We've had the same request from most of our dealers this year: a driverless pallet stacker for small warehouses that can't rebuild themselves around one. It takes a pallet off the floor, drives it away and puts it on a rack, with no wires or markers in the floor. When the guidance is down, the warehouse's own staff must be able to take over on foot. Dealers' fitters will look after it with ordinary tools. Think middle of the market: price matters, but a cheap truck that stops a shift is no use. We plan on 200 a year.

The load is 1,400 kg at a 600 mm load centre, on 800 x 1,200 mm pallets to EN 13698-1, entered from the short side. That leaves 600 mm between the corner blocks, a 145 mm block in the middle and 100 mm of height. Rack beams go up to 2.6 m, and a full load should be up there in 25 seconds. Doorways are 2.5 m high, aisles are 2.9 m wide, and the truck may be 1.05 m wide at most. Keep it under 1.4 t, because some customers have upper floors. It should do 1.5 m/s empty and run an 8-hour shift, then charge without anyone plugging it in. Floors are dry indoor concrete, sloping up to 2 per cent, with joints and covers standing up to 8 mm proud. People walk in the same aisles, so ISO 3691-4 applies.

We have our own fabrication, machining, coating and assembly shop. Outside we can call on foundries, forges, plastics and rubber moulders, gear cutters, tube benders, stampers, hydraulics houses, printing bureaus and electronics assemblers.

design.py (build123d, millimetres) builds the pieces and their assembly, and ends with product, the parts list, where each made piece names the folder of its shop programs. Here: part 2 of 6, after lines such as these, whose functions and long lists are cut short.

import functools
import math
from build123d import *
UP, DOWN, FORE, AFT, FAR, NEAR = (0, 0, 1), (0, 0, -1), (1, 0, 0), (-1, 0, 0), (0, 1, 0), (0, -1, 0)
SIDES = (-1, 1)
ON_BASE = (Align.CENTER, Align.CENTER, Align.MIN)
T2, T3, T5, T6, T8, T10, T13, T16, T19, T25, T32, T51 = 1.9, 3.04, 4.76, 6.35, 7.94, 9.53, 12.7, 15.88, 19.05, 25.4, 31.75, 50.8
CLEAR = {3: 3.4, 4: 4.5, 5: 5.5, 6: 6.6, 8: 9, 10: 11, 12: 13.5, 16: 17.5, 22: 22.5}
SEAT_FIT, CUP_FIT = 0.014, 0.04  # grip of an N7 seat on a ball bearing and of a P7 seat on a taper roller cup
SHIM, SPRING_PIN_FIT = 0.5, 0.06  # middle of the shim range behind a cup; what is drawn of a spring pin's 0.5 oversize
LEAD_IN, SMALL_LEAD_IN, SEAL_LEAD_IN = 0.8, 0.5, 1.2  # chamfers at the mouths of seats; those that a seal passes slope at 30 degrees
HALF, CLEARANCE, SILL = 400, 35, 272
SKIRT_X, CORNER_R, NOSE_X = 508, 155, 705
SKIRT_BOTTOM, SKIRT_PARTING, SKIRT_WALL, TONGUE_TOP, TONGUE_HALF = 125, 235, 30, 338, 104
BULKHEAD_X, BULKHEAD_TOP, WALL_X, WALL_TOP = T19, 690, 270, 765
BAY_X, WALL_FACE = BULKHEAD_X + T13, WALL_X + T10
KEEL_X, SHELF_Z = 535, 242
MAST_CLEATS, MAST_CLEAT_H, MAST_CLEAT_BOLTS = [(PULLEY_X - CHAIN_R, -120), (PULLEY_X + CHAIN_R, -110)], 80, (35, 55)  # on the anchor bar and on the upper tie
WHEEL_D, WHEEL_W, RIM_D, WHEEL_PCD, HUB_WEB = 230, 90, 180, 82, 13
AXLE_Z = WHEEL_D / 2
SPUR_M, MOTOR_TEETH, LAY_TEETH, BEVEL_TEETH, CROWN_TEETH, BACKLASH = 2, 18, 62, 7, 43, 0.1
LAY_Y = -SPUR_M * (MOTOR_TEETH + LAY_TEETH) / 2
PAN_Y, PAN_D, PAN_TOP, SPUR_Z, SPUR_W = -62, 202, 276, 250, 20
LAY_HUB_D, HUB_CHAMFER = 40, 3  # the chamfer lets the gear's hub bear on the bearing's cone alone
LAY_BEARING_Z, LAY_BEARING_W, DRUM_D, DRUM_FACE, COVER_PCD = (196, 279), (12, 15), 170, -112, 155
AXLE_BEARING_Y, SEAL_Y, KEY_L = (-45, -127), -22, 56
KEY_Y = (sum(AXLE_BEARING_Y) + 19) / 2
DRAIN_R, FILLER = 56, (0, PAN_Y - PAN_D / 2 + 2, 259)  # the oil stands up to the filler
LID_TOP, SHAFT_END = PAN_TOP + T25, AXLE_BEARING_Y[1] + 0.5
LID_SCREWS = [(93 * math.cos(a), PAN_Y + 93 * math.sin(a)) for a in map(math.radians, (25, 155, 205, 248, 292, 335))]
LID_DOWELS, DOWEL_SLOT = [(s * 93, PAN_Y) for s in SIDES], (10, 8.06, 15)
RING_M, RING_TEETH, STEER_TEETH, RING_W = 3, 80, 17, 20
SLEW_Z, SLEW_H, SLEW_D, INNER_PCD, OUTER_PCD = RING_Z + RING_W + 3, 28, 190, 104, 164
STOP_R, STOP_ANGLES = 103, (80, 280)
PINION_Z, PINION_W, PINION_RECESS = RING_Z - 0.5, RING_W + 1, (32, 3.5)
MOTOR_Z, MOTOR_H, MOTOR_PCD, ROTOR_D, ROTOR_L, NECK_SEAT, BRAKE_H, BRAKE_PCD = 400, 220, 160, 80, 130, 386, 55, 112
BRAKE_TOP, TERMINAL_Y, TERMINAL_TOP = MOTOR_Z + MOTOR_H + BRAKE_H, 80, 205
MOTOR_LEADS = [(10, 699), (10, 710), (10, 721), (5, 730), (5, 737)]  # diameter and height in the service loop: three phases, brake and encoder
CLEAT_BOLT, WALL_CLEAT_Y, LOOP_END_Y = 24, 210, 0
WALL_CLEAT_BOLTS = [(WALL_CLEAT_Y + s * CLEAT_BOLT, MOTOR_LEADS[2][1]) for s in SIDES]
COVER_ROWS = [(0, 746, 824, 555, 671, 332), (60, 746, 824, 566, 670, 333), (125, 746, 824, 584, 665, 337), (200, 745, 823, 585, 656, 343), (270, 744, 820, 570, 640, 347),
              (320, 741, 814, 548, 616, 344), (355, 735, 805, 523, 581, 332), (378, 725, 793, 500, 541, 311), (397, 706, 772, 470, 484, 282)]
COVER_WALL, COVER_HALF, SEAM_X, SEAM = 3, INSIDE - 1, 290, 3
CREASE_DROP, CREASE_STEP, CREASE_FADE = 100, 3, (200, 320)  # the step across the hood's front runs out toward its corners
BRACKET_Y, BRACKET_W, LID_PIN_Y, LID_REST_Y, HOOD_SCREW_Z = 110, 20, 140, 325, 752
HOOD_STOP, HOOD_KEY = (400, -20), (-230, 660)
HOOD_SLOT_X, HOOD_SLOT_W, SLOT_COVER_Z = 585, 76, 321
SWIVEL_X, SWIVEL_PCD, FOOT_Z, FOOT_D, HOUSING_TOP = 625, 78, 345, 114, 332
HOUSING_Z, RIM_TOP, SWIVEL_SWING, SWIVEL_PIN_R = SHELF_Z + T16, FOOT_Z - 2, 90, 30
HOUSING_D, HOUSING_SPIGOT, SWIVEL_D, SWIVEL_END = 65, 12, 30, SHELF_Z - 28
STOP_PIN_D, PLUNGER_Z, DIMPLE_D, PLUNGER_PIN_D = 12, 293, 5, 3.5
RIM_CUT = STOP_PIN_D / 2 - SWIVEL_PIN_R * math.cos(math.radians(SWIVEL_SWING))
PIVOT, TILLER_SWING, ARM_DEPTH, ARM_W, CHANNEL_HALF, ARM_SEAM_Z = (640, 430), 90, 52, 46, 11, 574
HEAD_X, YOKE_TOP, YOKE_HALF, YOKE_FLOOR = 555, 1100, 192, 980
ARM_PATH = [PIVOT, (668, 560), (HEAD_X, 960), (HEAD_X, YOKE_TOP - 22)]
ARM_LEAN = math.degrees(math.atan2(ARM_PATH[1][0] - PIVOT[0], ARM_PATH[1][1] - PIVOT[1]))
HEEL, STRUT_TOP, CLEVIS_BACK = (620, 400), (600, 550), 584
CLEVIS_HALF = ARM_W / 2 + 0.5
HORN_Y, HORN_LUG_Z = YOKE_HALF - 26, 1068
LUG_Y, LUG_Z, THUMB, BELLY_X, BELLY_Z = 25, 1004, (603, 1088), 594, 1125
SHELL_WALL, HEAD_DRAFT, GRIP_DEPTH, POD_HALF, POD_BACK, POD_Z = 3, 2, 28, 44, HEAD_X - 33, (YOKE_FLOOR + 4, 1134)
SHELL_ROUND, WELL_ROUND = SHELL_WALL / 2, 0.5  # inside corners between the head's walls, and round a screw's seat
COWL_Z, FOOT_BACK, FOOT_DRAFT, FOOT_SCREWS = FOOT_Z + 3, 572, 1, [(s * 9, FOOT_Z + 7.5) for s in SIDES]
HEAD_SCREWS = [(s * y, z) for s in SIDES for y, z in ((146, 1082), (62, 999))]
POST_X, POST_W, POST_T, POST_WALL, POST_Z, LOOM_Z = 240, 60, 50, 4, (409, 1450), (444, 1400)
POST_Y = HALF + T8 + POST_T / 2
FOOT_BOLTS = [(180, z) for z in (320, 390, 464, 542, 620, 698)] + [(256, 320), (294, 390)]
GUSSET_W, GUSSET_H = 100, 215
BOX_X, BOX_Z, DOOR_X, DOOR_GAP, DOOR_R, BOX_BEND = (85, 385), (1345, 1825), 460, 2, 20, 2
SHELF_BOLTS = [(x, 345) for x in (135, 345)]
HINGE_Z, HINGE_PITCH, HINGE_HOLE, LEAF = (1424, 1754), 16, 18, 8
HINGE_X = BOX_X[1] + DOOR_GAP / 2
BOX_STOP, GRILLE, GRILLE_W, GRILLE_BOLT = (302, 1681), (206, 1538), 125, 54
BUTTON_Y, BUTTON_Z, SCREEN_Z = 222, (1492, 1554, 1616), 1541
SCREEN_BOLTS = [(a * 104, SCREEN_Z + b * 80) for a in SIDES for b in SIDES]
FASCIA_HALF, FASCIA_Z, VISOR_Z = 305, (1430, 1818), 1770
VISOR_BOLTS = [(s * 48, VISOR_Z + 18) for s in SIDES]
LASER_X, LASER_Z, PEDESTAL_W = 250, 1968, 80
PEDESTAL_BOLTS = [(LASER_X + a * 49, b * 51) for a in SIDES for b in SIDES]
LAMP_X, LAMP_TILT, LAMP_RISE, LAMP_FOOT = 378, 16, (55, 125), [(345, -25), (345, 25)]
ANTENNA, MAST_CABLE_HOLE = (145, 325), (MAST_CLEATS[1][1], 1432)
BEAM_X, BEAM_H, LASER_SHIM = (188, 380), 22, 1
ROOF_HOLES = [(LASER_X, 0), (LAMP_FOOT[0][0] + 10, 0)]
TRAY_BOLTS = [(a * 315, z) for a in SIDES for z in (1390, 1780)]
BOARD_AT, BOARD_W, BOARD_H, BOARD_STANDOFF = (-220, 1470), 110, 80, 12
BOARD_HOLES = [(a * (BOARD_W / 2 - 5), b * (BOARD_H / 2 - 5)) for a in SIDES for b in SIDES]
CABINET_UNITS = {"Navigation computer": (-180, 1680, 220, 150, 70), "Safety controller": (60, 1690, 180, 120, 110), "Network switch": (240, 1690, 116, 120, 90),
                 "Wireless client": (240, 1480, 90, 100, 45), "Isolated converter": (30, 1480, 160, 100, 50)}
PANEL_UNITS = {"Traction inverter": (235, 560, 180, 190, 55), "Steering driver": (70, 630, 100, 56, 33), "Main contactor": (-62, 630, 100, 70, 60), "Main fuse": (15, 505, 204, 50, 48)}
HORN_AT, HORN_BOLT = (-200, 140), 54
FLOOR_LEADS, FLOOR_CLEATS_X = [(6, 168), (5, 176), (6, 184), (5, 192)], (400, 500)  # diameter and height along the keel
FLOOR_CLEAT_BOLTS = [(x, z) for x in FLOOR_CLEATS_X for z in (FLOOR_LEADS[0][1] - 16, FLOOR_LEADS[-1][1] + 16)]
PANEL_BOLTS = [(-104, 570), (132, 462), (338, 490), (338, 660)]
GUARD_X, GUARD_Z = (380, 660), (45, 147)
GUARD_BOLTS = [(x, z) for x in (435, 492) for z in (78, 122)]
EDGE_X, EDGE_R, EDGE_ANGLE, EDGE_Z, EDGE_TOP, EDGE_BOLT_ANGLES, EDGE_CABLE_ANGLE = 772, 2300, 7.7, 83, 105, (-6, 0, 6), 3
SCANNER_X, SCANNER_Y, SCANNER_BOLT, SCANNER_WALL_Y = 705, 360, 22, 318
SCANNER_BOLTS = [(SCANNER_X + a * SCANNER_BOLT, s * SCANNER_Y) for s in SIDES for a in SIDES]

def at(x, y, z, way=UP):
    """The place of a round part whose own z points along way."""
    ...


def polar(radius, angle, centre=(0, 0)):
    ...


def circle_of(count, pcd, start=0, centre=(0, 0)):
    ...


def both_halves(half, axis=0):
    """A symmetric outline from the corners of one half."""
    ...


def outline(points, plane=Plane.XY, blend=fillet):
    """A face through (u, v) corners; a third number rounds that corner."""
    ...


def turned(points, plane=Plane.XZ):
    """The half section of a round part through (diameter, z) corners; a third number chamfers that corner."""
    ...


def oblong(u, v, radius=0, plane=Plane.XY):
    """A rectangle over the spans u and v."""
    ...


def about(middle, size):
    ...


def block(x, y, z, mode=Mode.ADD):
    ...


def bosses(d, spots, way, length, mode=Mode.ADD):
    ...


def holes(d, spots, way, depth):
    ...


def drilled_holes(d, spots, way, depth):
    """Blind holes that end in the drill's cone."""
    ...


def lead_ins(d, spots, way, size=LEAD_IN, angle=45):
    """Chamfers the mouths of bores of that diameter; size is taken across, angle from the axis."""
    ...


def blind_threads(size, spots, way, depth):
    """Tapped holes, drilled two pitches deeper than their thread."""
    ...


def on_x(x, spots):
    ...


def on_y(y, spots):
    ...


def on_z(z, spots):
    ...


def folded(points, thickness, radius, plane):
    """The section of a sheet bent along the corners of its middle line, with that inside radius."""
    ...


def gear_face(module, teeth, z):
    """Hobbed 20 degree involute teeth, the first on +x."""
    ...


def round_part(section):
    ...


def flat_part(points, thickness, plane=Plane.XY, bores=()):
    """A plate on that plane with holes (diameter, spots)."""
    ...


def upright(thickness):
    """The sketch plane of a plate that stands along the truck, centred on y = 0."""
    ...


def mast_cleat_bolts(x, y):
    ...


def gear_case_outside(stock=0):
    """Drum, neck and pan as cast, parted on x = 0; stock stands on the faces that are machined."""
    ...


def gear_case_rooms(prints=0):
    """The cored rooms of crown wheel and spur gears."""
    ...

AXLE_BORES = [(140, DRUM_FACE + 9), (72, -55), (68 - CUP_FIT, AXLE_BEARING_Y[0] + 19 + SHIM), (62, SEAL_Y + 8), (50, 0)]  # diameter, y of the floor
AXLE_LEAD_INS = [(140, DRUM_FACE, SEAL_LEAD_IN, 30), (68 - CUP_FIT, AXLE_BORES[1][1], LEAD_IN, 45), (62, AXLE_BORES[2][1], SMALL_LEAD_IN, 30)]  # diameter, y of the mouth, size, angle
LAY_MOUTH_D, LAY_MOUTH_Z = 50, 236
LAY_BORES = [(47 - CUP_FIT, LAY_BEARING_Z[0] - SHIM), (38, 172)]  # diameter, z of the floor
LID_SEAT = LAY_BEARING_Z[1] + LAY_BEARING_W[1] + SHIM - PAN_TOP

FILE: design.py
def make_gear_case():
    with BuildPart() as case:
        add(gear_case_outside())
        add(gear_case_rooms(), mode=Mode.SUBTRACT)
        for d, floor in AXLE_BORES:
            holes(d, [(0, DRUM_FACE, AXLE_Z)], FAR, floor - DRUM_FACE)
        for d, floor in LAY_BORES + [(LAY_MOUTH_D, LAY_MOUTH_Z)]:
            holes(d, [(0, LAY_Y, PAN_TOP)], DOWN, PAN_TOP - floor)
        for d, y, size, angle in AXLE_LEAD_INS:
            lead_ins(d, [(0, y, AXLE_Z)], FAR, size, angle)
        lead_ins(LAY_BORES[0][0], [(0, LAY_Y, LAY_MOUTH_Z)], DOWN)
        blind_threads(6, on_y(DRUM_FACE, circle_of(6, COVER_PCD, 0, (0, AXLE_Z))), FAR, 13)
        blind_threads(8, on_z(PAN_TOP, LID_SCREWS), DOWN, 17)
        holes(8, on_z(PAN_TOP, LID_DOWELS), DOWN, 12)
        holes(18, [FILLER], NEAR, 5)
        holes(10, [FILLER], FAR, 18)
    return case.part


def make_gear_case_lid():
    with BuildPart() as lid:
        with BuildSketch():
            Circle(72)
            with Locations((0, PAN_Y)):
                Circle(PAN_D / 2 + 3)
        extrude(amount=T25)
        holes(70, [(0, 0, 0)], UP, T25)
        holes(47 - CUP_FIT, [(0, LAY_Y, 0)], UP, LID_SEAT)
        holes(38, [(0, LAY_Y, 0)], UP, LID_SEAT + 1)
        lead_ins(47 - CUP_FIT, [(0, LAY_Y, 0)], UP)
        lead_ins(70, [(0, 0, T25)], DOWN)
        holes(8, on_z(0, LID_DOWELS[:1] + circle_of(8, INNER_PCD, 22.5)), UP, T25)
        with BuildSketch():  # the second dowel only clocks the lid
            with Locations(LID_DOWELS[1]):
                SlotOverall(*DOWEL_SLOT[:2])
        extrude(amount=DOWEL_SLOT[2], mode=Mode.SUBTRACT)
        with Locations(*on_z(T25, LID_SCREWS)):
            CounterBoreHole(CLEAR[8] / 2, 7, 9)
    return lid.part


def make_gear_case_cover():
    face, seat = DRUM_FACE, AXLE_BEARING_Y[1] - SHIM
    with BuildPart() as cover:
        revolve(turned([(0, -151), (88, -151, 4), (88, face - 10), (DRUM_D, face - 10, 1), (DRUM_D, face), (139.88, face), (139.88, face + 2.5), (135.2, face + 2.5), (135.2, face + 6.5), (139.88, face + 6.5),
                        (139.88, face + 8, 0.5), (68 - CUP_FIT, face + 8, 0.5), (68 - CUP_FIT, seat), (58, seat), (58, -146), (0, -146)]), Axis.Z)
        holes(CLEAR[6], on_z(face, circle_of(6, COVER_PCD)), DOWN, 10)
        holes(10, [(0, DRAIN_R, face + 8)], DOWN, 18)
    return cover.part


SPIGOT_D, SEAL_TRACK_D, CONE_SEAT_D, CONE_SHOULDER = 49.94, 48, 40.012, AXLE_BEARING_Y[0] + 19  # the seat is 40 k6
TRACK_LEAD_D, TRACK_LEAD_SLOPE = 44.5, 0.5  # DIN 3760 lead-in for the seal's lip


def wheel_shaft_blank(stock=0):
    spigot, track, seat = (d + stock for d in (SPIGOT_D, SEAL_TRACK_D, CONE_SEAT_D))
    return round_part([(0, 24), (spigot, 24, 1), (spigot, 12), (110, 12, 1), (110, 0, 1), (track, 0), (track, CONE_SHOULDER + (track - TRACK_LEAD_D) / 2 / TRACK_LEAD_SLOPE), (TRACK_LEAD_D, CONE_SHOULDER),
                       (seat, CONE_SHOULDER), (seat, SHAFT_END, 1), (0, SHAFT_END)])


def make_wheel_shaft():
    with BuildPart() as shaft:
        add(wheel_shaft_blank())
        holes(12, on_z(0, circle_of(5, WHEEL_PCD)), UP, 12)
        blind_threads(12, [(0, 0, SHAFT_END)], UP, 26)
        with BuildSketch(*[Plane((s * 15, 0, KEY_Y), UP, (s, 0, 0)) for s in SIDES]):  # two DIN 6885 keyseats
            SlotOverall(KEY_L, 12)
        extrude(amount=6, mode=Mode.SUBTRACT)
    return shaft.part


def make_wheel_hub():
    half = WHEEL_W / 2
    with BuildPart() as hub:
        revolve(turned([(50, 12, 0.5), (156, 12, 3), (156, -half, 1), (RIM_D + 0.09, -half, 1), (RIM_D + 0.09, half, 1), (156, half, 1), (156, 12 + HUB_WEB, 3), (50, 12 + HUB_WEB, 0.5)]), Axis.Z)
        holes(CLEAR[12], on_z(12, circle_of(5, WHEEL_PCD)), UP, HUB_WEB)
    return hub.part


def make_shaft_end_washer():
    return round_part([(CLEAR[12], 0), (50, 0, 0.5), (50, 6, 0.5), (CLEAR[12], 6)])


KEYWAYS = {16: (5, 10.3), 20: (6, 12.8), 25: (8, 15.8)}  # DIN 6885: bore, width, reach from the axis


def spur_gear(module, teeth, width, bore, hub_d=0, hub_h=0, recess=(0, 0)):
    key_w, key_to = KEYWAYS[bore]
    with BuildPart() as gear:
        extrude(gear_face(module, teeth, 0), width)
        if hub_h:
            bosses(hub_d, [(0, 0, width)], UP, hub_h)
            chamfer(gear.edges().sort_by(Axis.Z)[-1], HUB_CHAMFER)
        holes(bore, [(0, 0, 0)], UP, width + hub_h)
        if recess[1]:
            holes(recess[0], [(0, 0, 0)], UP, recess[1])
        lead_ins(bore, [(0, 0, recess[1])], UP, SMALL_LEAD_IN)
        lead_ins(bore, [(0, 0, width + hub_h)], DOWN, SMALL_LEAD_IN)
        block((0, key_to), about(0, key_w), (0, width + hub_h), Mode.SUBTRACT)
    return gear.part


def make_motor_pinion():
    return spur_gear(SPUR_M, MOTOR_TEETH, SPUR_W + 2, 16)


def make_layshaft_gear():
    return spur_gear(SPUR_M, LAY_TEETH, SPUR_W, 25, LAY_HUB_D, LAY_BEARING_Z[1] - SPUR_Z - SPUR_W)


def make_steering_pinion():  # keyed, between the shaft's shoulder and a circlip in its recess
    return spur_gear(RING_M, STEER_TEETH, PINION_W, 20, recess=PINION_RECESS)


RING_SECTION = [(58, -7), (69.97, -7, 0.5), (69.97, -2), (126, -2), (126, 0), (RING_M * (RING_TEETH + 2), 0), (RING_M * (RING_TEETH + 2), RING_W), (126, RING_W), (126, RING_W + 3),
                (79.97, RING_W + 3), (79.97, RING_W + 8, 0.5), (58, RING_W + 8)]


def make_ring_gear():
    with BuildPart() as gear:
        revolve(turned([(min(p[0], 200), *p[1:]) for p in RING_SECTION]), Axis.Z)
        extrude(gear_face(RING_M, RING_TEETH, 0) - Face(Wire.make_circle(90)), RING_W)
        holes(CLEAR[8], on_z(-2, circle_of(8, INNER_PCD, 22.5)), UP, RING_W + 5)
        holes(10, [(-STOP_R, 0, RING_W)], DOWN, RING_W)
    return gear.part


def make_motor_neck():
    foot = SLEW_Z + SLEW_H - MOTOR_Z
    with BuildPart() as neck:
        revolve(turned([(58, foot - 5), (79.97, foot - 5, 0.5), (79.97, foot), (126, foot, 0.5), (126, -12), (178, -12, 1), (178, 0, 1), (80, 0, 0.5), (80, -5), (58, -5)]), Axis.Z)
        with Locations(*circle_of(8, INNER_PCD, 22.5)):
            CounterBoreHole(CLEAR[8] / 2, 7, MOTOR_Z - NECK_SEAT, -foot)
        holes(8, on_z(0, circle_of(4, MOTOR_PCD, 45)), DOWN, 12)
    return neck.part


# ---------------------------------------------------------------- hood and battery lid


def cover_poles(y, tail, crown, front, ledge, step):
    flare, crease = ledge - front, crown - CREASE_DROP
    sunk = CREASE_STEP * min(1, max(0, (CREASE_FADE[1] - abs(y)) / (CREASE_FADE[1] - CREASE_FADE[0])))
    brow = [(front - 39, crown - 30), (front - 25 - sunk, crease + 32), (front - 20.5 - sunk, crease + 10), (front - 19.5 - sunk, crease + 2), (front - 18.5, crease - 3), (front - 16.5, crease - 14), (front - 11, crease - 55)]
    corners = [(22, 660), (24, tail - 26), (30, tail - 6), (75, tail), (220, (tail + crown) / 2), (350, crown + 4), (front - 85, crown + 3), *brow, (front - 2, 520),
               (front, step + 40), (front + 0.1 * flare, step + 6), (front + 0.5 * flare, step), (ledge - 0.08 * flare, step - 5), (ledge - 1, step - 25), (ledge + 1, 245)]
    return [(x, y, z) for x, z in corners]


@functools.cache
def cover_skin():
    """One surface over battery and drive bay, lofted through side profiles."""
    rows = [cover_poles(-r[0], *r[1:]) for r in COVER_ROWS[:0:-1]] + [cover_poles(*r) for r in COVER_ROWS]
    spans = len(rows[0]) - 3
    return Shell.make_loft([Wire([Edge.make_bspline(r, [0] * 3 + list(range(spans + 1)) + [spans] * 3, 3)]) for r in rows]).face()


@functools.cache
def cover_shell():
    return Solid.thicken(cover_skin(), -COVER_WALL if cover_skin().normal_at(0.4, 0.5).Z > 0 else COVER_WALL)


@functools.cache
def hood_seats():
    """Where the stop button and the key switch stand on the hood."""
    seats = []
    for line in (Axis((*HOOD_STOP, 1000), DOWN), Axis((1000, *HOOD_KEY), AFT)):
        point, normal = cover_skin().find_intersection_points(line)[0]
        seats.append(Plane(point, z_dir=normal if normal.dot(line.direction) < 0 else -normal))
    return seats


def make_hood():
    """Its slot is open to the front: with the foot cover off and the tiller held down, it tips forward, slides aft and lifts out."""
    with BuildPart() as hood:
        add(cover_shell())
        block((SEAM_X + SEAM, NOSE_X), (-COVER_HALF, COVER_HALF), (SILL + 0.15, 900), Mode.INTERSECT)
        extrude(oblong((HOOD_SLOT_X, NOSE_X), about(0, HOOD_SLOT_W), 9.525, Plane.XY.offset(SILL)), FOOT_Z - SILL, mode=Mode.SUBTRACT)
        with Locations(*hood_seats()):
            Cylinder(CLEAR[22] / 2, 20, mode=Mode.SUBTRACT)
    return hood.part


def make_slot_cover():  # stretched over the swivel housing, it keeps dirt and fingers out of the hood's slot
    half = HOOD_SLOT_W / 2 - 0.5
    return flat_part(both_halves([(HOOD_SLOT_X + 0.5 - SWIVEL_X, half, 10), (NOSE_X - SKIRT_WALL - SWIVEL_X, half, 2)], 1), 6, bores=[(HOUSING_D - 1, [(0, 0)])])


def make_battery_lid():
    with BuildPart() as lid:
        add(cover_shell())
        block((0, SEAM_X), (-COVER_HALF, COVER_HALF), (BULKHEAD_TOP + 0.15, 900), Mode.INTERSECT)
    return lid.part


def under_cover(x, y=0):
    """Height of the covers' inner face."""
    return min(p.Z for p, _ in cover_shell().find_intersection_points(Axis((x, y, 700), UP)))


def make_hood_bracket():  # glued under the hood and screwed to the middle wall
    back, front = SEAM_X + SEAM + 1, SEAM_X + 26
    corners = [(WALL_FACE, HOOD_SCREW_Z - 9), (front - 12, HOOD_SCREW_Z - 9), (front, HOOD_SCREW_Z + 10), (front, under_cover(front, BRACKET_Y) - 0.2), (back, under_cover(back, BRACKET_Y) - 0.2),
               (back, WALL_TOP - 5), (WALL_FACE, WALL_TOP - 5)]
    with BuildPart() as bracket:
        extrude(outline(corners, Plane.XZ), BRACKET_W / 2, both=True)
        drilled_holes(3.9, [(WALL_FACE, 0, HOOD_SCREW_Z)], FORE, 19)
    return bracket.part


def make_lid_bracket():  # glued under the lid; it holds the rubber catch that snaps over a ball stud
    back, front = SEAM_X - 26, SEAM_X - 4
    with BuildPart() as bracket:
        extrude(outline([(back, WALL_TOP), (front, WALL_TOP), *[(x, under_cover(x, LID_PIN_Y) - 0.2) for x in (front, back)]], Plane.XZ), BRACKET_W / 2, both=True)
        drilled_holes(12, [(WALL_X + T10 / 2, 0, WALL_TOP)], UP, 16)
    return bracket.part


# ---------------------------------------------------------------- tiller


def arm_spot(along, ahead, swing=0):
    """A point beside the straight root of the arm, with the arm swung down so far."""
    lean = math.radians(ARM_LEAN + swing)
    return PIVOT[0] + along * math.sin(lean) + ahead * math.cos(lean), PIVOT[1] + along * math.cos(lean) - ahead * math.sin(lean)


STOP_PIN = arm_spot(73, -(ARM_DEPTH + STOP_PIN_D + SPRING_PIN_FIT) / 2)
DOWN_STOP, DOWN_STOP_L = arm_spot(35, ARM_DEPTH / 2, TILLER_SWING), 20


def arm_side(depth, shift=0):
    """The arm's side view: a band of that depth along its path."""
    with BuildSketch(Plane.XZ) as side:
        with BuildLine():
            FilletPolyline(*[(x + shift, z) for x, z in ARM_PATH], radius=250)
            offset(amount=depth / 2)
        make_face()
    return side.sketch


def yoke_window(gap=0):
    return [(HORN_Y - gap, YOKE_FLOOR + 23 + gap, 62), (70, YOKE_FLOOR + gap, 200)]


@functools.cache
def arm_body():
    """Stem, hand guards, heel and lugs, before the cable channel is cored."""
    half = [(ARM_W / 2, 380), (ARM_W / 2, 925, 110), (YOKE_HALF, YOKE_FLOOR + 5, 85), (YOKE_HALF, YOKE_TOP, 22), (HORN_Y, YOKE_TOP)]
    with BuildPart() as arm:
        extrude(arm_side(ARM_DEPTH), YOKE_HALF + 10, both=True)
        extrude(outline(both_halves(half), Plane.YZ), NOSE_X, mode=Mode.INTERSECT)
        flanks = [f for f in arm.faces() if abs(f.normal_at().X) < 1e-6]
        fillet([e for e in arm.edges() if sum(any(e.is_same(k) for k in f.edges()) for f in flanks) == 1], 9)
        extrude(outline(both_halves([(HORN_Y, YOKE_TOP + 5), *yoke_window()]), Plane.YZ), NOSE_X, mode=Mode.SUBTRACT)
        heel = [(PIVOT[0] - 20, PIVOT[1] + 10), (HEEL[0] - 11, HEEL[1] + 5, 10), (HEEL[0] - 11, HEEL[1] - 11, 10), (HEEL[0] + 6, HEEL[1] - 11, 10), (PIVOT[0] + 16, PIVOT[1] - 19)]  # for the gas spring
        extrude(outline(heel, Plane.XZ), ARM_W / 2, both=True)
        for s in SIDES:  # lugs for the head
            block(about(HEAD_X, 10), about(s * LUG_Y, 20), (YOKE_FLOOR - 2, LUG_Z + 12))
            block(about(HEAD_X, 10), (s * (HORN_Y - 7), s * (HORN_Y + 1)), about(HORN_LUG_Z, 20))
        knee = section(arm.part, Plane.XY.offset(ARM_SEAM_Z), mode=Mode.PRIVATE).bounding_box()
        with BuildSketch(Plane.XY.offset(ARM_SEAM_Z)):  # the seam round the knee
            with Locations((knee.center().X, 0)):
                Rectangle(2 * ARM_DEPTH, 2 * ARM_W)
                RectangleRounded(knee.size.X - 1.6, ARM_W - 1.6, 8.2, mode=Mode.SUBTRACT)
        extrude(amount=0.8, both=True, mode=Mode.SUBTRACT)
    return arm.part


def arm_channel():  # open to the back
    with BuildPart() as channel:
        extrude(arm_side(ARM_DEPTH, -13), CHANNEL_HALF, both=True)
        block((0, NOSE_X), about(0, 50), (PIVOT[1] + 17, YOKE_FLOOR + 1), Mode.INTERSECT)
        block((HEEL[0] - 25, PIVOT[0]), about(0, 2 * CHANNEL_HALF), (HEEL[1] - 20, PIVOT[1] + 25))
        block((PIVOT[0], PIVOT[0] + 30), about(0, 2 * CHANNEL_HALF), (HEEL[1] - 20, PIVOT[1] - 15))
        holes(29, on_y(-ARM_W, [PIVOT]), FAR, 2 * ARM_W)
    return channel.part


def channel_floor(share):
    """A place on the floor of the cable channel, that far up the arm's long straight; its z points out of the channel."""
    low, high = (Vector(x, 0, z) for x, z in ARM_PATH[1:3])
    out = (high - low).normalized().cross(Vector(FAR))
    return at(*(low + (high - low) * share + Vector(-13, 0, 0) - out * ARM_DEPTH / 2), tuple(out))


def make_tiller_arm():
    with BuildPart() as arm:
        add(arm_body())
        add(arm_channel(), mode=Mode.SUBTRACT)
        holes(18, on_y(-ARM_W, [PIVOT]), FAR, 2 * ARM_W)
        lead_ins(18, on_y(-ARM_W / 2, [PIVOT]), FAR, SMALL_LEAD_IN)
        lead_ins(18, on_y(ARM_W / 2, [PIVOT]), NEAR, SMALL_LEAD_IN)
        holes(8, on_y(-ARM_W, [HEEL]), FAR, 2 * ARM_W)
        holes(5, [(HEAD_X - 5, s * LUG_Y, LUG_Z) for s in SIDES], FORE, 10)
    return arm.part


def pod_side(way):
    """Side view of the pod's front (1) or back (-1) half, run on past the parting."""
    rise = lambda x: way * (x - HEAD_X) * math.tan(math.radians(HEAD_DRAFT))
    low, high = (lambda x, *r: (x, POD_Z[0] + rise(x), *r)), (lambda x, *r: (x, POD_Z[1] - rise(x), *r))
    nose = [low(589, 12), (618, 1070, 40), (616, 1116, 9), (570, 1118, 2), high(567, 9)] if way > 0 else [low(POD_BACK, 10), high(POD_BACK, 14)]
    return outline([low(HEAD_X - 20 * way), *nose, high(HEAD_X - 20 * way)], Plane.XZ)


@functools.cache
def head_half(way, inset=0):
    """Looped grips and the pod between them, in front of (1) or behind (-1) the parting; inset gives the room inside."""
    parting, narrowing = Plane.YZ.offset(HEAD_X), math.tan(math.radians(HEAD_DRAFT))
    with BuildPart() as pod:
        extrude(offset(pod_side(way), -inset, mode=Mode.PRIVATE) if inset else pod_side(way), POD_HALF + 5, both=True)
        plan = both_halves([(HEAD_X + way * run, POD_HALF - inset - run * narrowing) for run in (-30, 80)], 1)
        extrude(outline(plan, Plane.XY.offset(YOKE_FLOOR)), 200, mode=Mode.INTERSECT)
        fillet([e for f in pod.faces() if abs(f.normal_at().Y) > 0.99 for e in f.edges() if min(way * (v.X - HEAD_X) for v in e.vertices()) > -10 or max(way * (v.X - HEAD_X) for v in e.vertices()) > 0], 7 - inset)
        split(bisect_by=parting, keep=Keep.TOP if way > 0 else Keep.BOTTOM)
    with BuildPart() as half:
        with BuildSketch(parting):
            add(outline(both_halves([(HORN_Y - 0.3, YOKE_TOP + 2, 18), *yoke_window(0.3)])))
            with Locations(*[(s * 97, 1042) for s in SIDES]):
                RectangleRounded(86, 50, 20, mode=Mode.SUBTRACT)
            if inset:
                offset(amount=-inset)
        extrude(amount=way * (GRIP_DEPTH - inset))
        draft([f for f in half.faces() if abs(f.normal_at().X) < 0.01], Plane(parting.origin, z_dir=(way, 0, 0)), HEAD_DRAFT)
        fillet(half.faces().sort_by(Axis((0, 0, 0), (way, 0, 0)))[-1].edges(), 8 - inset)
        add(pod.part)
        fillet([e for e in half.edges(Select.NEW) if way * (e.center().X - HEAD_X) > 0.1], SHELL_ROUND + inset)
    return half.part


def drafted(d, spots, way, length, mode=Mode.ADD):
    """Moulded bosses and wells: d at the spots, wider along way."""
    with Locations(*[at(*p, way) for p in spots]):
        Cone(d / 2, d / 2 + length * math.tan(math.radians(1)), length, align=ON_BASE, mode=mode)


def round_roots(shell, d, spots, radius):
    """Fillets the circles, wider than d, in which bosses or wells meet a floor at those spots."""
    fillet([e for e in shell.edges().filter_by(GeomType.CIRCLE) if e.radius > d / 2 and any((e.arc_center - Vector(p)).length < 0.01 for p in spots)], radius)


def head_notches(way, notches):
    """Gaps (y, width, depth) in the lower rim, for the cable and the other shell's gate scar, and those that trap the arm's four lugs."""
    gap = lambda middle, width, depth: [(HEAD_X + way * run, middle + s * (width / 2 + 0.05 * (depth - run))) for s, run in ((-1, 0), (-1, depth), (1, depth), (1, 0))]
    for notch in notches + [(s * LUG_Y, 20.6, 5.3) for s in SIDES]:
        extrude(outline(gap(*notch), Plane.XY.offset(YOKE_FLOOR)), 8, mode=Mode.SUBTRACT)
    for s in SIDES:
        extrude(outline(gap(HORN_LUG_Z, 20.6, 5.3), Plane.XZ.offset(s * HORN_Y)), 5, both=True, mode=Mode.SUBTRACT)


GATE_Y = 41
MODULE_SIDE = [(POD_BACK + SHELL_WALL, 1026), (594, 1026), (612, 1072), (612, 1108), (POD_BACK + SHELL_WALL, 1108)]
MODULE_SCREWS, LUGS = [(0, 1042), (0, 1092)], [(s * LUG_Y, LUG_Z) for s in SIDES]
THUMB_FEET, BELLY_FOOT, BUTTON_FEET = [(THUMB[0], s * 23, THUMB[1]) for s in SIDES], (BELLY_X, 0, 1098), [(585, -18, 1048), (585, 18, 1048), (591, 0, 1072)]  # where the controls' stems stand: lift, lower, horn
HEAD_WELLS = [(HEAD_SCREWS, 4.6, 9, 0, GRIP_DEPTH), (LUGS, CLEAR[5], 10.5, 5, HEAD_X - POD_BACK)]  # spots, hole, well, foot behind the parting, depth of the shell


def head_wells(shell):
    """Screw wells of the back shell, open to the outside."""
    for spots, d, well, foot, depth in HEAD_WELLS:
        holes(d, on_x(HEAD_X - foot, spots), AFT, SHELL_WALL)
        seats = on_x(HEAD_X - foot - SHELL_WALL, spots)
        drafted(well, seats, AFT, depth, Mode.SUBTRACT)
        round_roots(shell, d + WELL_ROUND, seats, WELL_ROUND)


def make_head_back_shell():
    with BuildPart() as shell:
        add(head_half(-1))
        add(head_half(-1, SHELL_WALL), mode=Mode.SUBTRACT)
        for spots, _, well, foot, depth in HEAD_WELLS:
            drafted(well + 4.4, on_x(HEAD_X - foot, spots), AFT, depth - foot - 2)
            round_roots(shell, well, on_x(HEAD_X - depth + SHELL_WALL, spots), SHELL_ROUND)
        head_wells(shell)
        head_notches(-1, [(0, 10, 16), (GATE_Y, 12, 0.6)])
        holes(CLEAR[4], on_x(POD_BACK, MODULE_SCREWS), FORE, SHELL_WALL)
    return shell.part


def make_head_front_shell(drilled=True):
    with BuildPart() as shell:
        add(head_half(1))
        add(head_half(1, SHELL_WALL), mode=Mode.SUBTRACT)
        drafted(7.4, on_x(HEAD_X, HEAD_SCREWS), FORE, GRIP_DEPTH - 2)
        round_roots(shell, 0, on_x(HEAD_X + GRIP_DEPTH - SHELL_WALL, HEAD_SCREWS), SHELL_ROUND)
        holes(3.4, on_x(HEAD_X, HEAD_SCREWS), FORE, GRIP_DEPTH - SHELL_WALL)
        head_notches(1, [(-GATE_Y, 12, 0.6)])
        if drilled:
            holes(11, on_y(-60, [THUMB]), FAR, 120)
            holes(13, [(BELLY_X, 0, 1105)], UP, 20)
            holes(17, BUTTON_FEET, FORE, 40)
    return shell.part


def snap_stem(socket, foot, top):
    """A slit tube whose barb snaps into a plunger or rotor of the switch module; the slit rides on its blade."""
    stem, barb, bore = socket - 0.4, socket + 0.8, socket - 4
    with BuildPart() as tube:
        revolve(turned([(bore, foot), (stem - 0.6, foot), (barb, foot + 2), (barb, foot + 2.6), (stem, foot + 2.6), (stem, top), (bore, top)]), Axis.Z)
        block(about(0, 2.4), about(0, 2 * socket), (foot, foot + 18), Mode.SUBTRACT)
        block(about(0, 2 * socket), about(0, stem), (foot, top), Mode.INTERSECT)
    return tube.part


def control_cap(face, height, radius, socket, reach):
    """A hollow cap on its stem."""
    with BuildPart() as cap:
        for wall, mode in ((0, Mode.ADD), (2, Mode.SUBTRACT)):
            with BuildPart(mode=mode) as dome:
                extrude(offset(face, -wall, mode=Mode.PRIVATE) if wall else face, height - wall)
                fillet(dome.faces().sort_by(Axis.Z)[-1].edges(), radius - wall)
        add(snap_stem(socket, -reach, height - 1))
    return cap.part


def make_thumb_control():
    return control_cap(outline(both_halves([(8, -30, 6), (14, 0, 30), (8, 30, 6)])), 24, 4, 10, 22)


def make_belly_button():
    return control_cap(oblong(about(0, 44), about(0, 80), 14), 20, 10, 12, BELLY_Z - BELLY_FOOT[2])


def make_lift_button():
    with BuildPart() as button:
        add(snap_stem(16, 0, 27))
        revolve(turned([(0, 27), (15.6, 27), (15.6, 30, 1.5), (0, 30)]), Axis.Z)
    return button.part


def foot_back(z):
    """x of the foot cover's flat back."""
    return FOOT_BACK + (z - COWL_Z) * math.tan(math.radians(FOOT_DRAFT))


def foot_side():
    return outline([(foot_back(300), 300), (702, 300), (669, 425, 80), (640, 548, 45), (602, 588, 24), (foot_back(570), 570, 12)], Plane.XZ)


def foot_body(inset=0):
    """The cowl round the clevis; inset gives the room inside."""
    side = foot_side()
    with BuildPart() as body:
        with Locations((SWIVEL_X, 0, COWL_Z)):
            Cone(FOOT_D / 2 - inset, FOOT_D / 2 - inset - (foot_back(600) - FOOT_BACK), 600 - COWL_Z, rotation=(0, 0, 180), align=ON_BASE)
        extrude(offset(side, -inset, mode=Mode.PRIVATE) if inset else side, FOOT_D, both=True, mode=Mode.INTERSECT)
        cone = body.faces().filter_by(GeomType.CONE)
        fillet([e for e in cone.edges() if e.center().Z > COWL_Z + 1 and e.bounding_box().max.X > FOOT_BACK + 12], 7 - inset)
    return body.part


def foot_slot():
    """The opening that the arm swings through; below the knee its flanks lean 3.5 degrees and end in a land square to the skin."""
    half = CLEVIS_HALF + T6 + 0.6
    lands = [(666, half + 8, COWL_Z), (669, half + 2.7, 434)]
    with BuildPart() as slot:
        extrude(outline(both_halves([p[1:] for p in lands] + [(half - 0.2, 600)]), Plane.YZ), NOSE_X)
        extrude(outline([(612, COWL_Z), (NOSE_X, COWL_Z), (NOSE_X, 600), (626, 600), (612, 567)], Plane.XZ), FOOT_D, both=True, mode=Mode.INTERSECT)
        loft([outline(both_halves([polar(run, 45, (x, y)) for run in (-5, 40)], 1), Plane.XY.offset(z)) for x, y, z in lands], ruled=True)
    return slot.part


def make_foot_cover(drilled=True):
    with BuildPart() as cover:
        add(foot_body())
        add([foot_body(SHELL_WALL), foot_slot()], mode=Mode.SUBTRACT)
        if drilled:
            holes(CLEAR[4], on_x(FOOT_BACK - 1, FOOT_SCREWS), FORE, 6)
    return cover.part


def make_clevis_base():
    with BuildPart() as base:
        tongue = foot_back(FOOT_Z + T13) + SHELL_WALL
        extrude(outline(both_halves([(tongue, 15), (CLEVIS_BACK + 1, CLEVIS_HALF + T6), (662, CLEVIS_HALF + T6)], 1)), T13)
        holes(SWIVEL_D, [(SWIVEL_X, 0, 0)], UP, T13)
        holes(STOP_PIN_D, [(SWIVEL_X - SWIVEL_PIN_R, 0, 0)], UP, T13)
        blind_threads(4, [(tongue, y, z - FOOT_Z) for y, z in FOOT_SCREWS], FORE, 10)
    return base.part


def make_clevis_cheek():
    foot = FOOT_Z + T13
    corners = [(CLEVIS_BACK + 3, foot), (660, foot), (680, 384, 10), (680, 410, 10), (664, 450, 20), (638, 522), (611, 564, 9), (CLEVIS_BACK + 3, 560, 8)]
    return flat_part(corners, T6, upright(T6), [(16, [PIVOT]), (STOP_PIN_D, [STOP_PIN]), (8, [STRUT_TOP])])


def make_tiller_stop():  # welded between the cheeks; the lowered arm lies flat on it
    return flat_part(both_halves([(DOWN_STOP_L / 2, -CLEVIS_HALF), (DOWN_STOP_L / 2, CLEVIS_HALF)]), T10)


def make_tiller_pin():  # 16 f7; its thin head and its DIN 471 circlip pass inside the foot cover
    clip, seat = -2 * (CLEVIS_HALF + T6) - 0.1, 15.97
    return round_part([(0, clip - 2.4), (seat, clip - 2.4, 0.5), (seat, clip - 1.1), (15.2, clip - 1.1), (15.2, clip), (seat, clip), (seat, 0), (22, 0), (22, 2.5, 0.5), (0, 2.5)])


SWIVEL_SEAT_D, SWIVEL_CLIP_Z = SWIVEL_D - 0.02, HOUSING_Z - HOUSING_SPIGOT - 0.1
DIMPLES = [((0, s * SWIVEL_SEAT_D / 2, PLUNGER_Z), (0, -s, 0)) for s in SIDES]


def make_swivel_shaft():  # 30 g6, so it drops through its bearings by hand; hollow for the tiller cable; two dimples centre it
    clip, seat, neck = SWIVEL_CLIP_Z, SWIVEL_SEAT_D, SHELF_Z - 0.5
    with BuildPart() as shaft:
        revolve(turned([(12, SWIVEL_END), (19.98, SWIVEL_END, 1), (19.98, neck), (seat, neck, 1.5), (seat, clip - 1.6), (28.6, clip - 1.6), (28.6, clip), (seat, clip), (seat, HOUSING_TOP), (36, HOUSING_TOP),
                        (36, FOOT_Z), (29.9, FOOT_Z), (29.9, FOOT_Z + T13, 1), (12, FOOT_Z + T13)]), Axis.Z)
        for spot, way in DIMPLES:
            drilled_holes(2, [spot], way, 3)
            lead_ins(2, [spot], way, DIMPLE_D / 2 - 1)
    return shaft.part


def make_swivel_housing():  # two 6006 bearings; the half rim stops the swivel
    foot, seat, top, bore = -HOUSING_SPIGOT, HOUSING_TOP - HOUSING_Z - 13, RIM_TOP - HOUSING_Z, 55 - SEAT_FIT
    with BuildPart() as housing:
        revolve(turned([(bore, foot, 0.5), (HOUSING_D, foot, 0.5), (HOUSING_D, 0), (90, 0), (90, 10, 0.5), (HOUSING_D, 10), (HOUSING_D, top, 0.5), (bore, top, 0.5), (bore, seat), (49, seat), (49, foot + 13), (bore, foot + 13)]), Axis.Z)
        block((-40, RIM_CUT), about(0, 80), (seat + 13, top), Mode.SUBTRACT)
        holes(CLEAR[6], on_z(0, circle_of(4, SWIVEL_PCD, 45)), UP, 10)
        holes(8, [(0, -40, PLUNGER_Z - HOUSING_Z)], FAR, 80)
    return housing.part


# ---------------------------------------------------------------- tower


def make_post_foot():
    corners = [(160, 298, 12), (321, 298, 12), (282, 580, 300), (276, 758, 4), (160, 730, 4)]
    return flat_part(corners, T8, upright(T8), [(CLEAR[8], FOOT_BOLTS), (25, [(POST_X, LOOM_Z[0])])])


def make_post():
    """Rectangular tube with a loom hole at each end and an access hole opposite the lower one."""
    with BuildPart() as post:
        with BuildSketch(Plane.XY.offset(POST_Z[0])):
            RectangleRounded(POST_W, POST_T, 6)
            RectangleRounded(POST_W - 2 * POST_WALL, POST_T - 2 * POST_WALL, 6 - POST_WALL, mode=Mode.SUBTRACT)
        extrude(amount=POST_Z[1] - POST_Z[0])
        holes(25, [(0, 0, z) for z in LOOM_Z], NEAR, POST_T)
        holes(25, [(0, 0, LOOM_Z[0])], FAR, POST_T)
    return post.part


def make_post_gusset():
    return flat_part([(0, 0), (GUSSET_W, 0), (GUSSET_W, -8), (3, -GUSSET_H), (0, -GUSSET_H)], T6, upright(T6))


def make_post_shelf():
    face, edge, reach = HALF + T8, POST_Y + 8, POST_W / 2 + GUSSET_W + 3
    corners = both_halves([(POST_W / 2, face), (POST_W / 2, edge), (reach, edge, 5), (reach, 318, 12)])
    return flat_part(corners, T8, bores=[(8, [(x - POST_X, y) for x, y in SHELF_BOLTS])])


def make_cabinet_wrap():
    back, floor, roof = BOX_X[0] + T2 / 2, BOX_Z[0] + T2 / 2, BOX_Z[1] - T2 / 2
    with BuildPart() as wrap:
        extrude(folded([(BOX_X[1], floor), (back, floor), (back, roof), (BOX_X[1], roof)], T2, BOX_BEND, Plane.XZ), HALF - T2, both=True)
        holes(CLEAR[8], [(x, s * y, BOX_Z[0]) for x, y in SHELF_BOLTS for s in SIDES], UP, T2)
        holes(8.7, on_x(BOX_X[0], TRAY_BOLTS), FORE, T2)
        holes(16, on_x(BOX_X[0], [MAST_CABLE_HOLE]), FORE, T2)
        holes(8.7, on_z(BOX_Z[1], PEDESTAL_BOLTS + LAMP_FOOT), DOWN, T2)
        holes(16, on_z(BOX_Z[1], ROOF_HOLES), DOWN, T2)
        holes(CLEAR[22], on_z(BOX_Z[1], [ANTENNA]), DOWN, T2)
    return wrap.part


def make_roof_beam():  # welded under the roof and to both sides, it makes a closed box that carries laser and lamps
    (back, front), floor = (BEAM_X[0] + T2 / 2, BEAM_X[1] - T2 / 2), T2 / 2 - BEAM_H
    with BuildPart() as beam:
        extrude(folded([(back, 0), (back, floor), (front, floor), (front, 0)], T2, BOX_BEND, Plane.XZ), HALF - T2, both=True)
        holes(26, on_z(-BEAM_H, ROOF_HOLES), UP, T2)
    return beam.part


def hinge_spots(side):
    """Screw holes of hinges and latches: side -1 on the cabinet, 1 on the door."""
    return [(HINGE_X + side * HINGE_HOLE, z + s * HINGE_PITCH) for z in HINGE_Z for s in SIDES]


GRILLE_BOLTS = [(GRILLE[0] + a * GRILLE_BOLT, GRILLE[1] + b * GRILLE_BOLT) for a in SIDES for b in SIDES]

def make_cabinet_side():
    r = BOX_BEND + T2
    with BuildPart() as side:
        add(flat_part([(BOX_X[0], BOX_Z[0], r), (BOX_X[1], BOX_Z[0]), (BOX_X[1], BOX_Z[1]), (BOX_X[0], BOX_Z[1], r)], T2, upright(T2),
                      [(CLEAR[22], [BOX_STOP]), (25, [(POST_X, LOOM_Z[1])]), (6.4, hinge_spots(-1)), (CLEAR[4], GRILLE_BOLTS)]))
        extrude(oblong(about(GRILLE[0], 92), about(GRILLE[1], 92), 3, Plane.XZ), T2, both=True, mode=Mode.SUBTRACT)
    return side.part


def front_openings(x, depth):
    """Buttons, screen and camera pass through door and fascia alike."""
    holes(CLEAR[22], on_x(x, [(s * BUTTON_Y, z) for s in SIDES for z in BUTTON_Z] + [(0, VISOR_Z)]), FORE, depth)
    holes(CLEAR[4], on_x(x, SCREEN_BOLTS), FORE, depth)
    holes(CLEAR[5], on_x(x, VISOR_BOLTS), FORE, depth)
    extrude(oblong(about(0, 192), about(SCREEN_Z, 138), 3, Plane.YZ.offset(x)), depth, mode=Mode.SUBTRACT)


def make_door():
    back, front, side = BOX_X[1] + DOOR_GAP, DOOR_X - T2 / 2, HALF - T2 / 2
    with BuildPart() as door:
        extrude(folded([(back, -side), (front, -side), (front, side), (back, side)], T2, DOOR_R, Plane.XY.offset(BOX_Z[0] + T2)), BOX_Z[1] - BOX_Z[0] - 2 * T2)
        front_openings(DOOR_X - T2, T2)
        holes(CLEAR[5], on_y(-HALF, hinge_spots(1)), FAR, 2 * HALF)
    return door.part


def make_door_cap():
    return flat_part(both_halves([(BOX_X[1] + DOOR_GAP, HALF), (DOOR_X, HALF, DOOR_R + T2)], 1), T2)


def make_fascia():
    with BuildPart() as fascia:
        extrude(outline(both_halves([(FASCIA_HALF, FASCIA_Z[0], 35), (FASCIA_HALF, FASCIA_Z[1], 8)]), Plane.YZ), 3)
        front_openings(0, 3)
    return fascia.part


def unit_bolts(y, z, width, height, depth):
    """Mounting holes of an electrical unit: four on large ones, two on small."""
    return [(y + a * (width / 2 - 10), z + b * (height / 2 + 7)) for a in SIDES for b in SIDES if width >= 150 or a == b]


CABINET_BOLTS = [p for unit in CABINET_UNITS.values() for p in unit_bolts(*unit)]


def make_cabinet_tray():
    board = [(BOARD_AT[0] + u, BOARD_AT[1] + v) for u, v in BOARD_HOLES]
    bores = [(CLEAR[6], TRAY_BOLTS), (5.4, CABINET_BOLTS), (4.2, board), (16, [MAST_CABLE_HOLE])]
    return flat_part(both_halves([(335, 1372, 6), (335, 1798, 6)]), T3, Plane.YZ, bores)


def make_interface_board():  # switches lamps and fans, reads and lights the push buttons
    return flat_part(both_halves([(BOARD_W / 2, -BOARD_H / 2), (BOARD_W / 2, BOARD_H / 2)]), 1.6, bores=[(3.2, BOARD_HOLES)])


def make_power_panel():  # heat spreader for the drives
    bores = [(CLEAR[8], PANEL_BOLTS), (5, [p for unit in PANEL_UNITS.values() for p in unit_bolts(*unit)])]
    return flat_part([(-116, 445, 6), (335, 445, 6), (352, 468, 6), (352, 680, 6), (-116, 680, 6)], T6, Plane.YZ, bores)


def make_pedestal_tube():
    with BuildPart() as tube:
        with BuildSketch():
            RectangleRounded(PEDESTAL_W, PEDESTAL_W, 6)
            RectangleRounded(PEDESTAL_W - 6, PEDESTAL_W - 6, 3, mode=Mode.SUBTRACT)
        extrude(amount=LASER_Z - LASER_SHIM - BOX_Z[1] - 2 * T5)
    return tube.part


def make_pedestal_plate():
    return flat_part(both_halves([(59, -61, 6), (59, 61, 6)]), T5, bores=[(CLEAR[6], [(x - LASER_X, y) for x, y in PEDESTAL_BOLTS]), (40, [(0, 0)])])


LAMP_PLANE = Plane((LAMP_X, 0, BOX_Z[1] + T3 / 2), FAR, (math.cos(math.radians(LAMP_TILT)), 0, -math.sin(math.radians(LAMP_TILT))))
LAMP_BOLTS = [(s * 28, rise) for rise in LAMP_RISE for s in SIDES]


def make_lamp_bracket():
    """Leans forward so that the spots fall about 6 m ahead."""
    foot, top = BOX_Z[1] + T3 / 2, LAMP_PLANE.from_local_coords((0, LAMP_RISE[1] + 30, 0))
    with BuildPart() as bracket:
        extrude(folded([(LAMP_FOOT[0][0] - 15, foot), (LAMP_X, foot), (top.X, top.Z)], T3, 4, Plane.XZ), 42, both=True)
        holes(CLEAR[6], on_z(BOX_Z[1], LAMP_FOOT), UP, T3)
        holes(17, on_z(BOX_Z[1], ROOF_HOLES[1:]), UP, T3)
        with BuildSketch(LAMP_PLANE):
            with Locations(*LAMP_BOLTS):
                Circle(CLEAR[5] / 2)
            with Locations(*[(0, rise) for rise in LAMP_RISE]):
                Circle(7)
        extrude(amount=T3, both=True, mode=Mode.SUBTRACT)
    return bracket.part


# ---------------------------------------------------------------- floor guard

EDGE_AXIS = Axis((EDGE_X - EDGE_R, 0, 0), UP)


def edge_spot(radius, angle):
    return polar(radius, angle, (EDGE_X - EDGE_R, 0))


def make_guard_side():
    return flat_part([(GUARD_X[0], GUARD_Z[0], 10), (GUARD_X[1], GUARD_Z[0]), (GUARD_X[1], GUARD_Z[1]), (GUARD_X[0], GUARD_Z[1], 10)], T8, upright(T8), [(CLEAR[8], GUARD_BOLTS)])


def make_guard_base():
    edge = HALF + T8
    with BuildPart() as base:
        with BuildSketch() as plan:
            with Locations((EDGE_X - EDGE_R, 0)):
                Circle(EDGE_R + 8)
            add(outline(both_halves([(610, 0.85 * SCANNER_Y, 60), (575, edge - 25), (575, edge), (EDGE_X + 20, edge)], 1)), mode=Mode.INTERSECT)
            fillet([v for v in plan.vertices() if v.X > SCANNER_X], 40)
            with Locations(*SCANNER_BOLTS):
                Circle(CLEAR[5] / 2, mode=Mode.SUBTRACT)
        extrude(amount=T6)
    return base.part


def make_guard_bar():
    with BuildPart() as bar:
        revolve(oblong((EDGE_X - T6, EDGE_X), (GUARD_Z[0], EDGE_TOP), plane=Plane.XZ).rotate(EDGE_AXIS, -EDGE_ANGLE), EDGE_AXIS, 2 * EDGE_ANGLE)
        for angle in EDGE_BOLT_ANGLES:
            holes(CLEAR[6], [(*edge_spot(EDGE_R - T6 - 1, angle), EDGE_Z)], (*polar(1, angle), 0), T6 + 2)
        holes(10, [(*edge_spot(EDGE_R - T6 - 1, EDGE_CABLE_ANGLE), EDGE_Z)], (*polar(1, EDGE_CABLE_ANGLE), 0), T6 + 2)
    return bar.part


def make_scanner_roof():
    return flat_part([(600, HALF), (GUARD_X[1], HALF), (GUARD_X[1], HALF + T8), (750, HALF + T8, 42), (750, SCANNER_WALL_Y, 20), (650, SCANNER_WALL_Y), (600, 372)], T5)


def make_scanner_wall():  # closes the scanner's niche on its inner side and props the roof
    top = GUARD_Z[1] - T5
    return flat_part([(650, GUARD_Z[0]), (SCANNER_X - 8, GUARD_Z[0]), (SCANNER_X - 8, top), (650, top)], T5, upright(T5))


# ---------------------------------------------------------------- bought parts

CAP_HEADS = {3: (5.5, 2.5), 4: (7, 3), 5: (8.5, 4), 6: (10, 5), 8: (13, 6), 10: (16, 8), 12: (18, 10), 16: (24, 14)}
BUTTON_HEADS = {4: (7.6, 2.2, 2.5), 5: (9.5, 2.75, 3), 6: (10.5, 3.3, 4), 8: (14, 4.4, 5)}


def socket_screw(size, length, head, height, key):
    with BuildPart() as screw:
        revolve(turned([(0, -length), (size, -length, 0.1 * size), (size, 0), *head, (0, height)]), Axis.Z)
        with BuildSketch(Plane.XY.offset(height)):
            RegularPolygon(key / 2, 6, major_radius=False)
        extrude(amount=-0.55 * height, mode=Mode.SUBTRACT)
    return screw.part


def cap_screw(size, length):
    d, key = CAP_HEADS[size]
    return socket_screw(size, length, [(d, 0), (d, size, 0.08 * size)], size, key)


def button_screw(size, length):
    d, height, key = BUTTON_HEADS[size]
    return socket_screw(size, length, [(d, 0), (d, 0.15 * height), (0.8 * d, 0.65 * height), (0.48 * d, height)], height, key)


def tapping_screw(size, length):
    return round_part([(0, -length), (0.2 * size, -length), (size, 0.8 * size - length), (size, 0), (1.9 * size, 0), (1.9 * size, 0.8 * size, 0.3 * size), (0, 0.8 * size)])


def hexagon(flats, height, z=0):
    with BuildSketch(Plane.XY.offset(z)) as sketch:
        RegularPolygon(flats / 2, 6, major_radius=False)
    return extrude(sketch.sketch, height, mode=Mode.PRIVATE)


def nut(size, flats, height):
    with BuildPart() as part:
        add(hexagon(flats, height))
        holes(size, [(0, 0, 0)], UP, height)
    return part.part


def dowel(d, length):
    return round_part([(0, 0), (d, 0, 0.1 * d), (d, length, 0.1 * d), (0, length)])


def clinch_nut(size, shank, body, height):
    return round_part([(size, -0.9), (shank, -0.9), (shank, 0), (body, 0), (body, height), (size, height)])


def o_ring(bore, cord):
    with BuildPart() as part:
        Torus((bore + cord) / 2, cord / 2)
    return part.part


def circlip(groove, thickness):
    outer = groove / 2 + 2.5
    with BuildPart() as clip:
        with BuildSketch():
            with Locations((-0.5, 0)):
                Circle(outer)
            with Locations((outer - 0.5, -3.5), (outer - 0.5, 3.5)):
                Circle(2.5)
                Circle(0.85, mode=Mode.SUBTRACT)
            Circle(groove / 2, mode=Mode.SUBTRACT)
            with Locations((outer, 0)):
                Rectangle(10, 2.4, mode=Mode.SUBTRACT)
        extrude(amount=thickness)
    return clip.part


def spring_pin(d, length):  # drawn without its slot
    bore, outer = 0.6 * d, d + SPRING_PIN_FIT
    return round_part([(bore, 0), (outer, 0, 0.1 * d), (outer, length, 0.1 * d), (bore, length)])


PLUNGER_NOSE = SWIVEL_D / 2 + 0.3
PLUNGER_TIP = (SWIVEL_SEAT_D - DIMPLE_D) / 2 + PLUNGER_PIN_D / 2 * (math.sqrt(2) - 1)  # where the round end sits in the 90 degree dimple


def make_spring_plunger():
    bore = PLUNGER_PIN_D + 0.06
    return round_part([(bore, 0), (8, 0, 0.6), (8, 22, 0.6), (0, 22), (0, 9.2), (5.06, 9.2), (5.06, 4.9), (bore, 4.9)])


def make_plunger_pin():
    tip, radius = PLUNGER_TIP - PLUNGER_NOSE + 0.01, PLUNGER_PIN_D / 2
    with BuildPart() as pin:
        revolve(turned([(0, tip + radius), (2 * radius, tip + radius), (2 * radius, 5), (5, 5), (5, 7), (0, 7)]), Axis.Z)
        with Locations((0, 0, tip + radius)):
            Sphere(radius)
    return pin.part


def motor_cleat(reach, wall):
    """Grips the five motor leads one above the other; they run along y, and its foot is on the brake's top or, with wall, on the middle wall."""
    bolts = [(-reach, s * CLEAT_BOLT, WALL_CLEAT_BOLTS[0][1]) if wall else (s * CLEAT_BOLT, 0, BRAKE_TOP) for s in SIDES]
    with BuildPart() as cleat:
        block((-reach, 10), about(0, 20), (BRAKE_TOP + 8 * wall, MOTOR_LEADS[-1][1] + 10))
        if wall:
            block((-reach, 5 - reach), about(0, 2 * CLEAT_BOLT + 14), about(bolts[0][2], 20))
        else:
            block(about(0, 2 * CLEAT_BOLT + 14), about(0, 20), (BRAKE_TOP, BRAKE_TOP + 5))
        holes(CLEAR[5], bolts, FORE if wall else UP, 5)
        for d, z in MOTOR_LEADS:
            holes(d + 0.2, [(0, -10, z)], FAR, 20)
    return cleat.part


def make_floor_cleat():
    low, high = (z for _, z in FLOOR_CLEAT_BOLTS[:2])
    with BuildPart() as cleat:
        block(about(0, 16), (low - 7, high + 7), (0, 5))
        block(about(0, 16), (low + 9, high - 9), (0, 15))
        holes(CLEAR[5], [(0, z, 0) for z in (low, high)], UP, 5)
        for d, z in FLOOR_LEADS:
            holes(d + 0.2, [(-8, z, 8)], FORE, 16)
    return cleat.part


def make_mast_cleat():
    """Grips one end of the cable that runs over the pulley, upright beside the chain's anchor, and keeps it taut."""
    with BuildPart() as cleat:
        block(about(0, 14), (8, MAST_CLEAT_BOLTS[1] + 8), (0, 5))
        block(about(0, 14), (8, 22), (0, MAST_CLEAT_H))
        block(about(0, 14), (-6, 8), (MAST_CLEAT_H - 15, MAST_CLEAT_H))
        holes(CLEAR[5], on_z(0, mast_cleat_bolts(0, 0)), UP, 5)
        holes(4, [(0, 0, 0)], UP, MAST_CLEAT_H)
    return cleat.part


def make_horn():
    with BuildPart() as horn:
        extrude(oblong(about(0, 2 * HORN_BOLT + 14), about(0, 20), 5), 5)
        revolve(turned([(0, 0), (56, 0), (56, 18), (90, 22), (90, 30, 2), (76, 30), (76, 34), (20, 40), (0, 40)]), Axis.Z)
        block(about(0, 14), (20, 40), (5, 17))
        holes(CLEAR[5], [(s * HORN_BOLT, 0, 0) for s in SIDES], UP, 5)
    return horn.part


def make_ball_stud():
    with BuildPart() as stud:
        revolve(turned([(0, -10), (5, -10, 0.5), (5, 0), (4.4, 0), (4.4, 9), (0, 9)]), Axis.Z)
        add(hexagon(7, 2.5))
        with Locations((0, 0, 10.5)):
            Sphere(3.5)
    return stud.part


def make_lid_catch():
    return round_part([(10, 0), (12.2, 0), (12.2, 15, 0.5), (7.6, 15), (7.6, 9.6), (5.6, 8.3), (5.6, 7), (10, 3.5)])


def make_lid_rest():  # screwed out until it touches the lid
    top = min(under_cover(WALL_X + T10 / 2 + u, LID_REST_Y + v) for u, v in circle_of(8, 6)) - WALL_TOP
    return round_part([(0, -10), (5, -10, 0.5), (5, top - 12), (14, top - 12), (14, top, 4), (0, top)])


def make_cable_clip():
    with BuildPart() as clip:
        block(about(0, 19), about(0, 19), (0, 2))
        block(about(0, 10), about(0, 10), (2, 11))
        holes(5, [(0, -5, 6)], FAR, 10)
        block(about(0, 3), about(0, 10), (6, 11), Mode.SUBTRACT)
    return clip.part
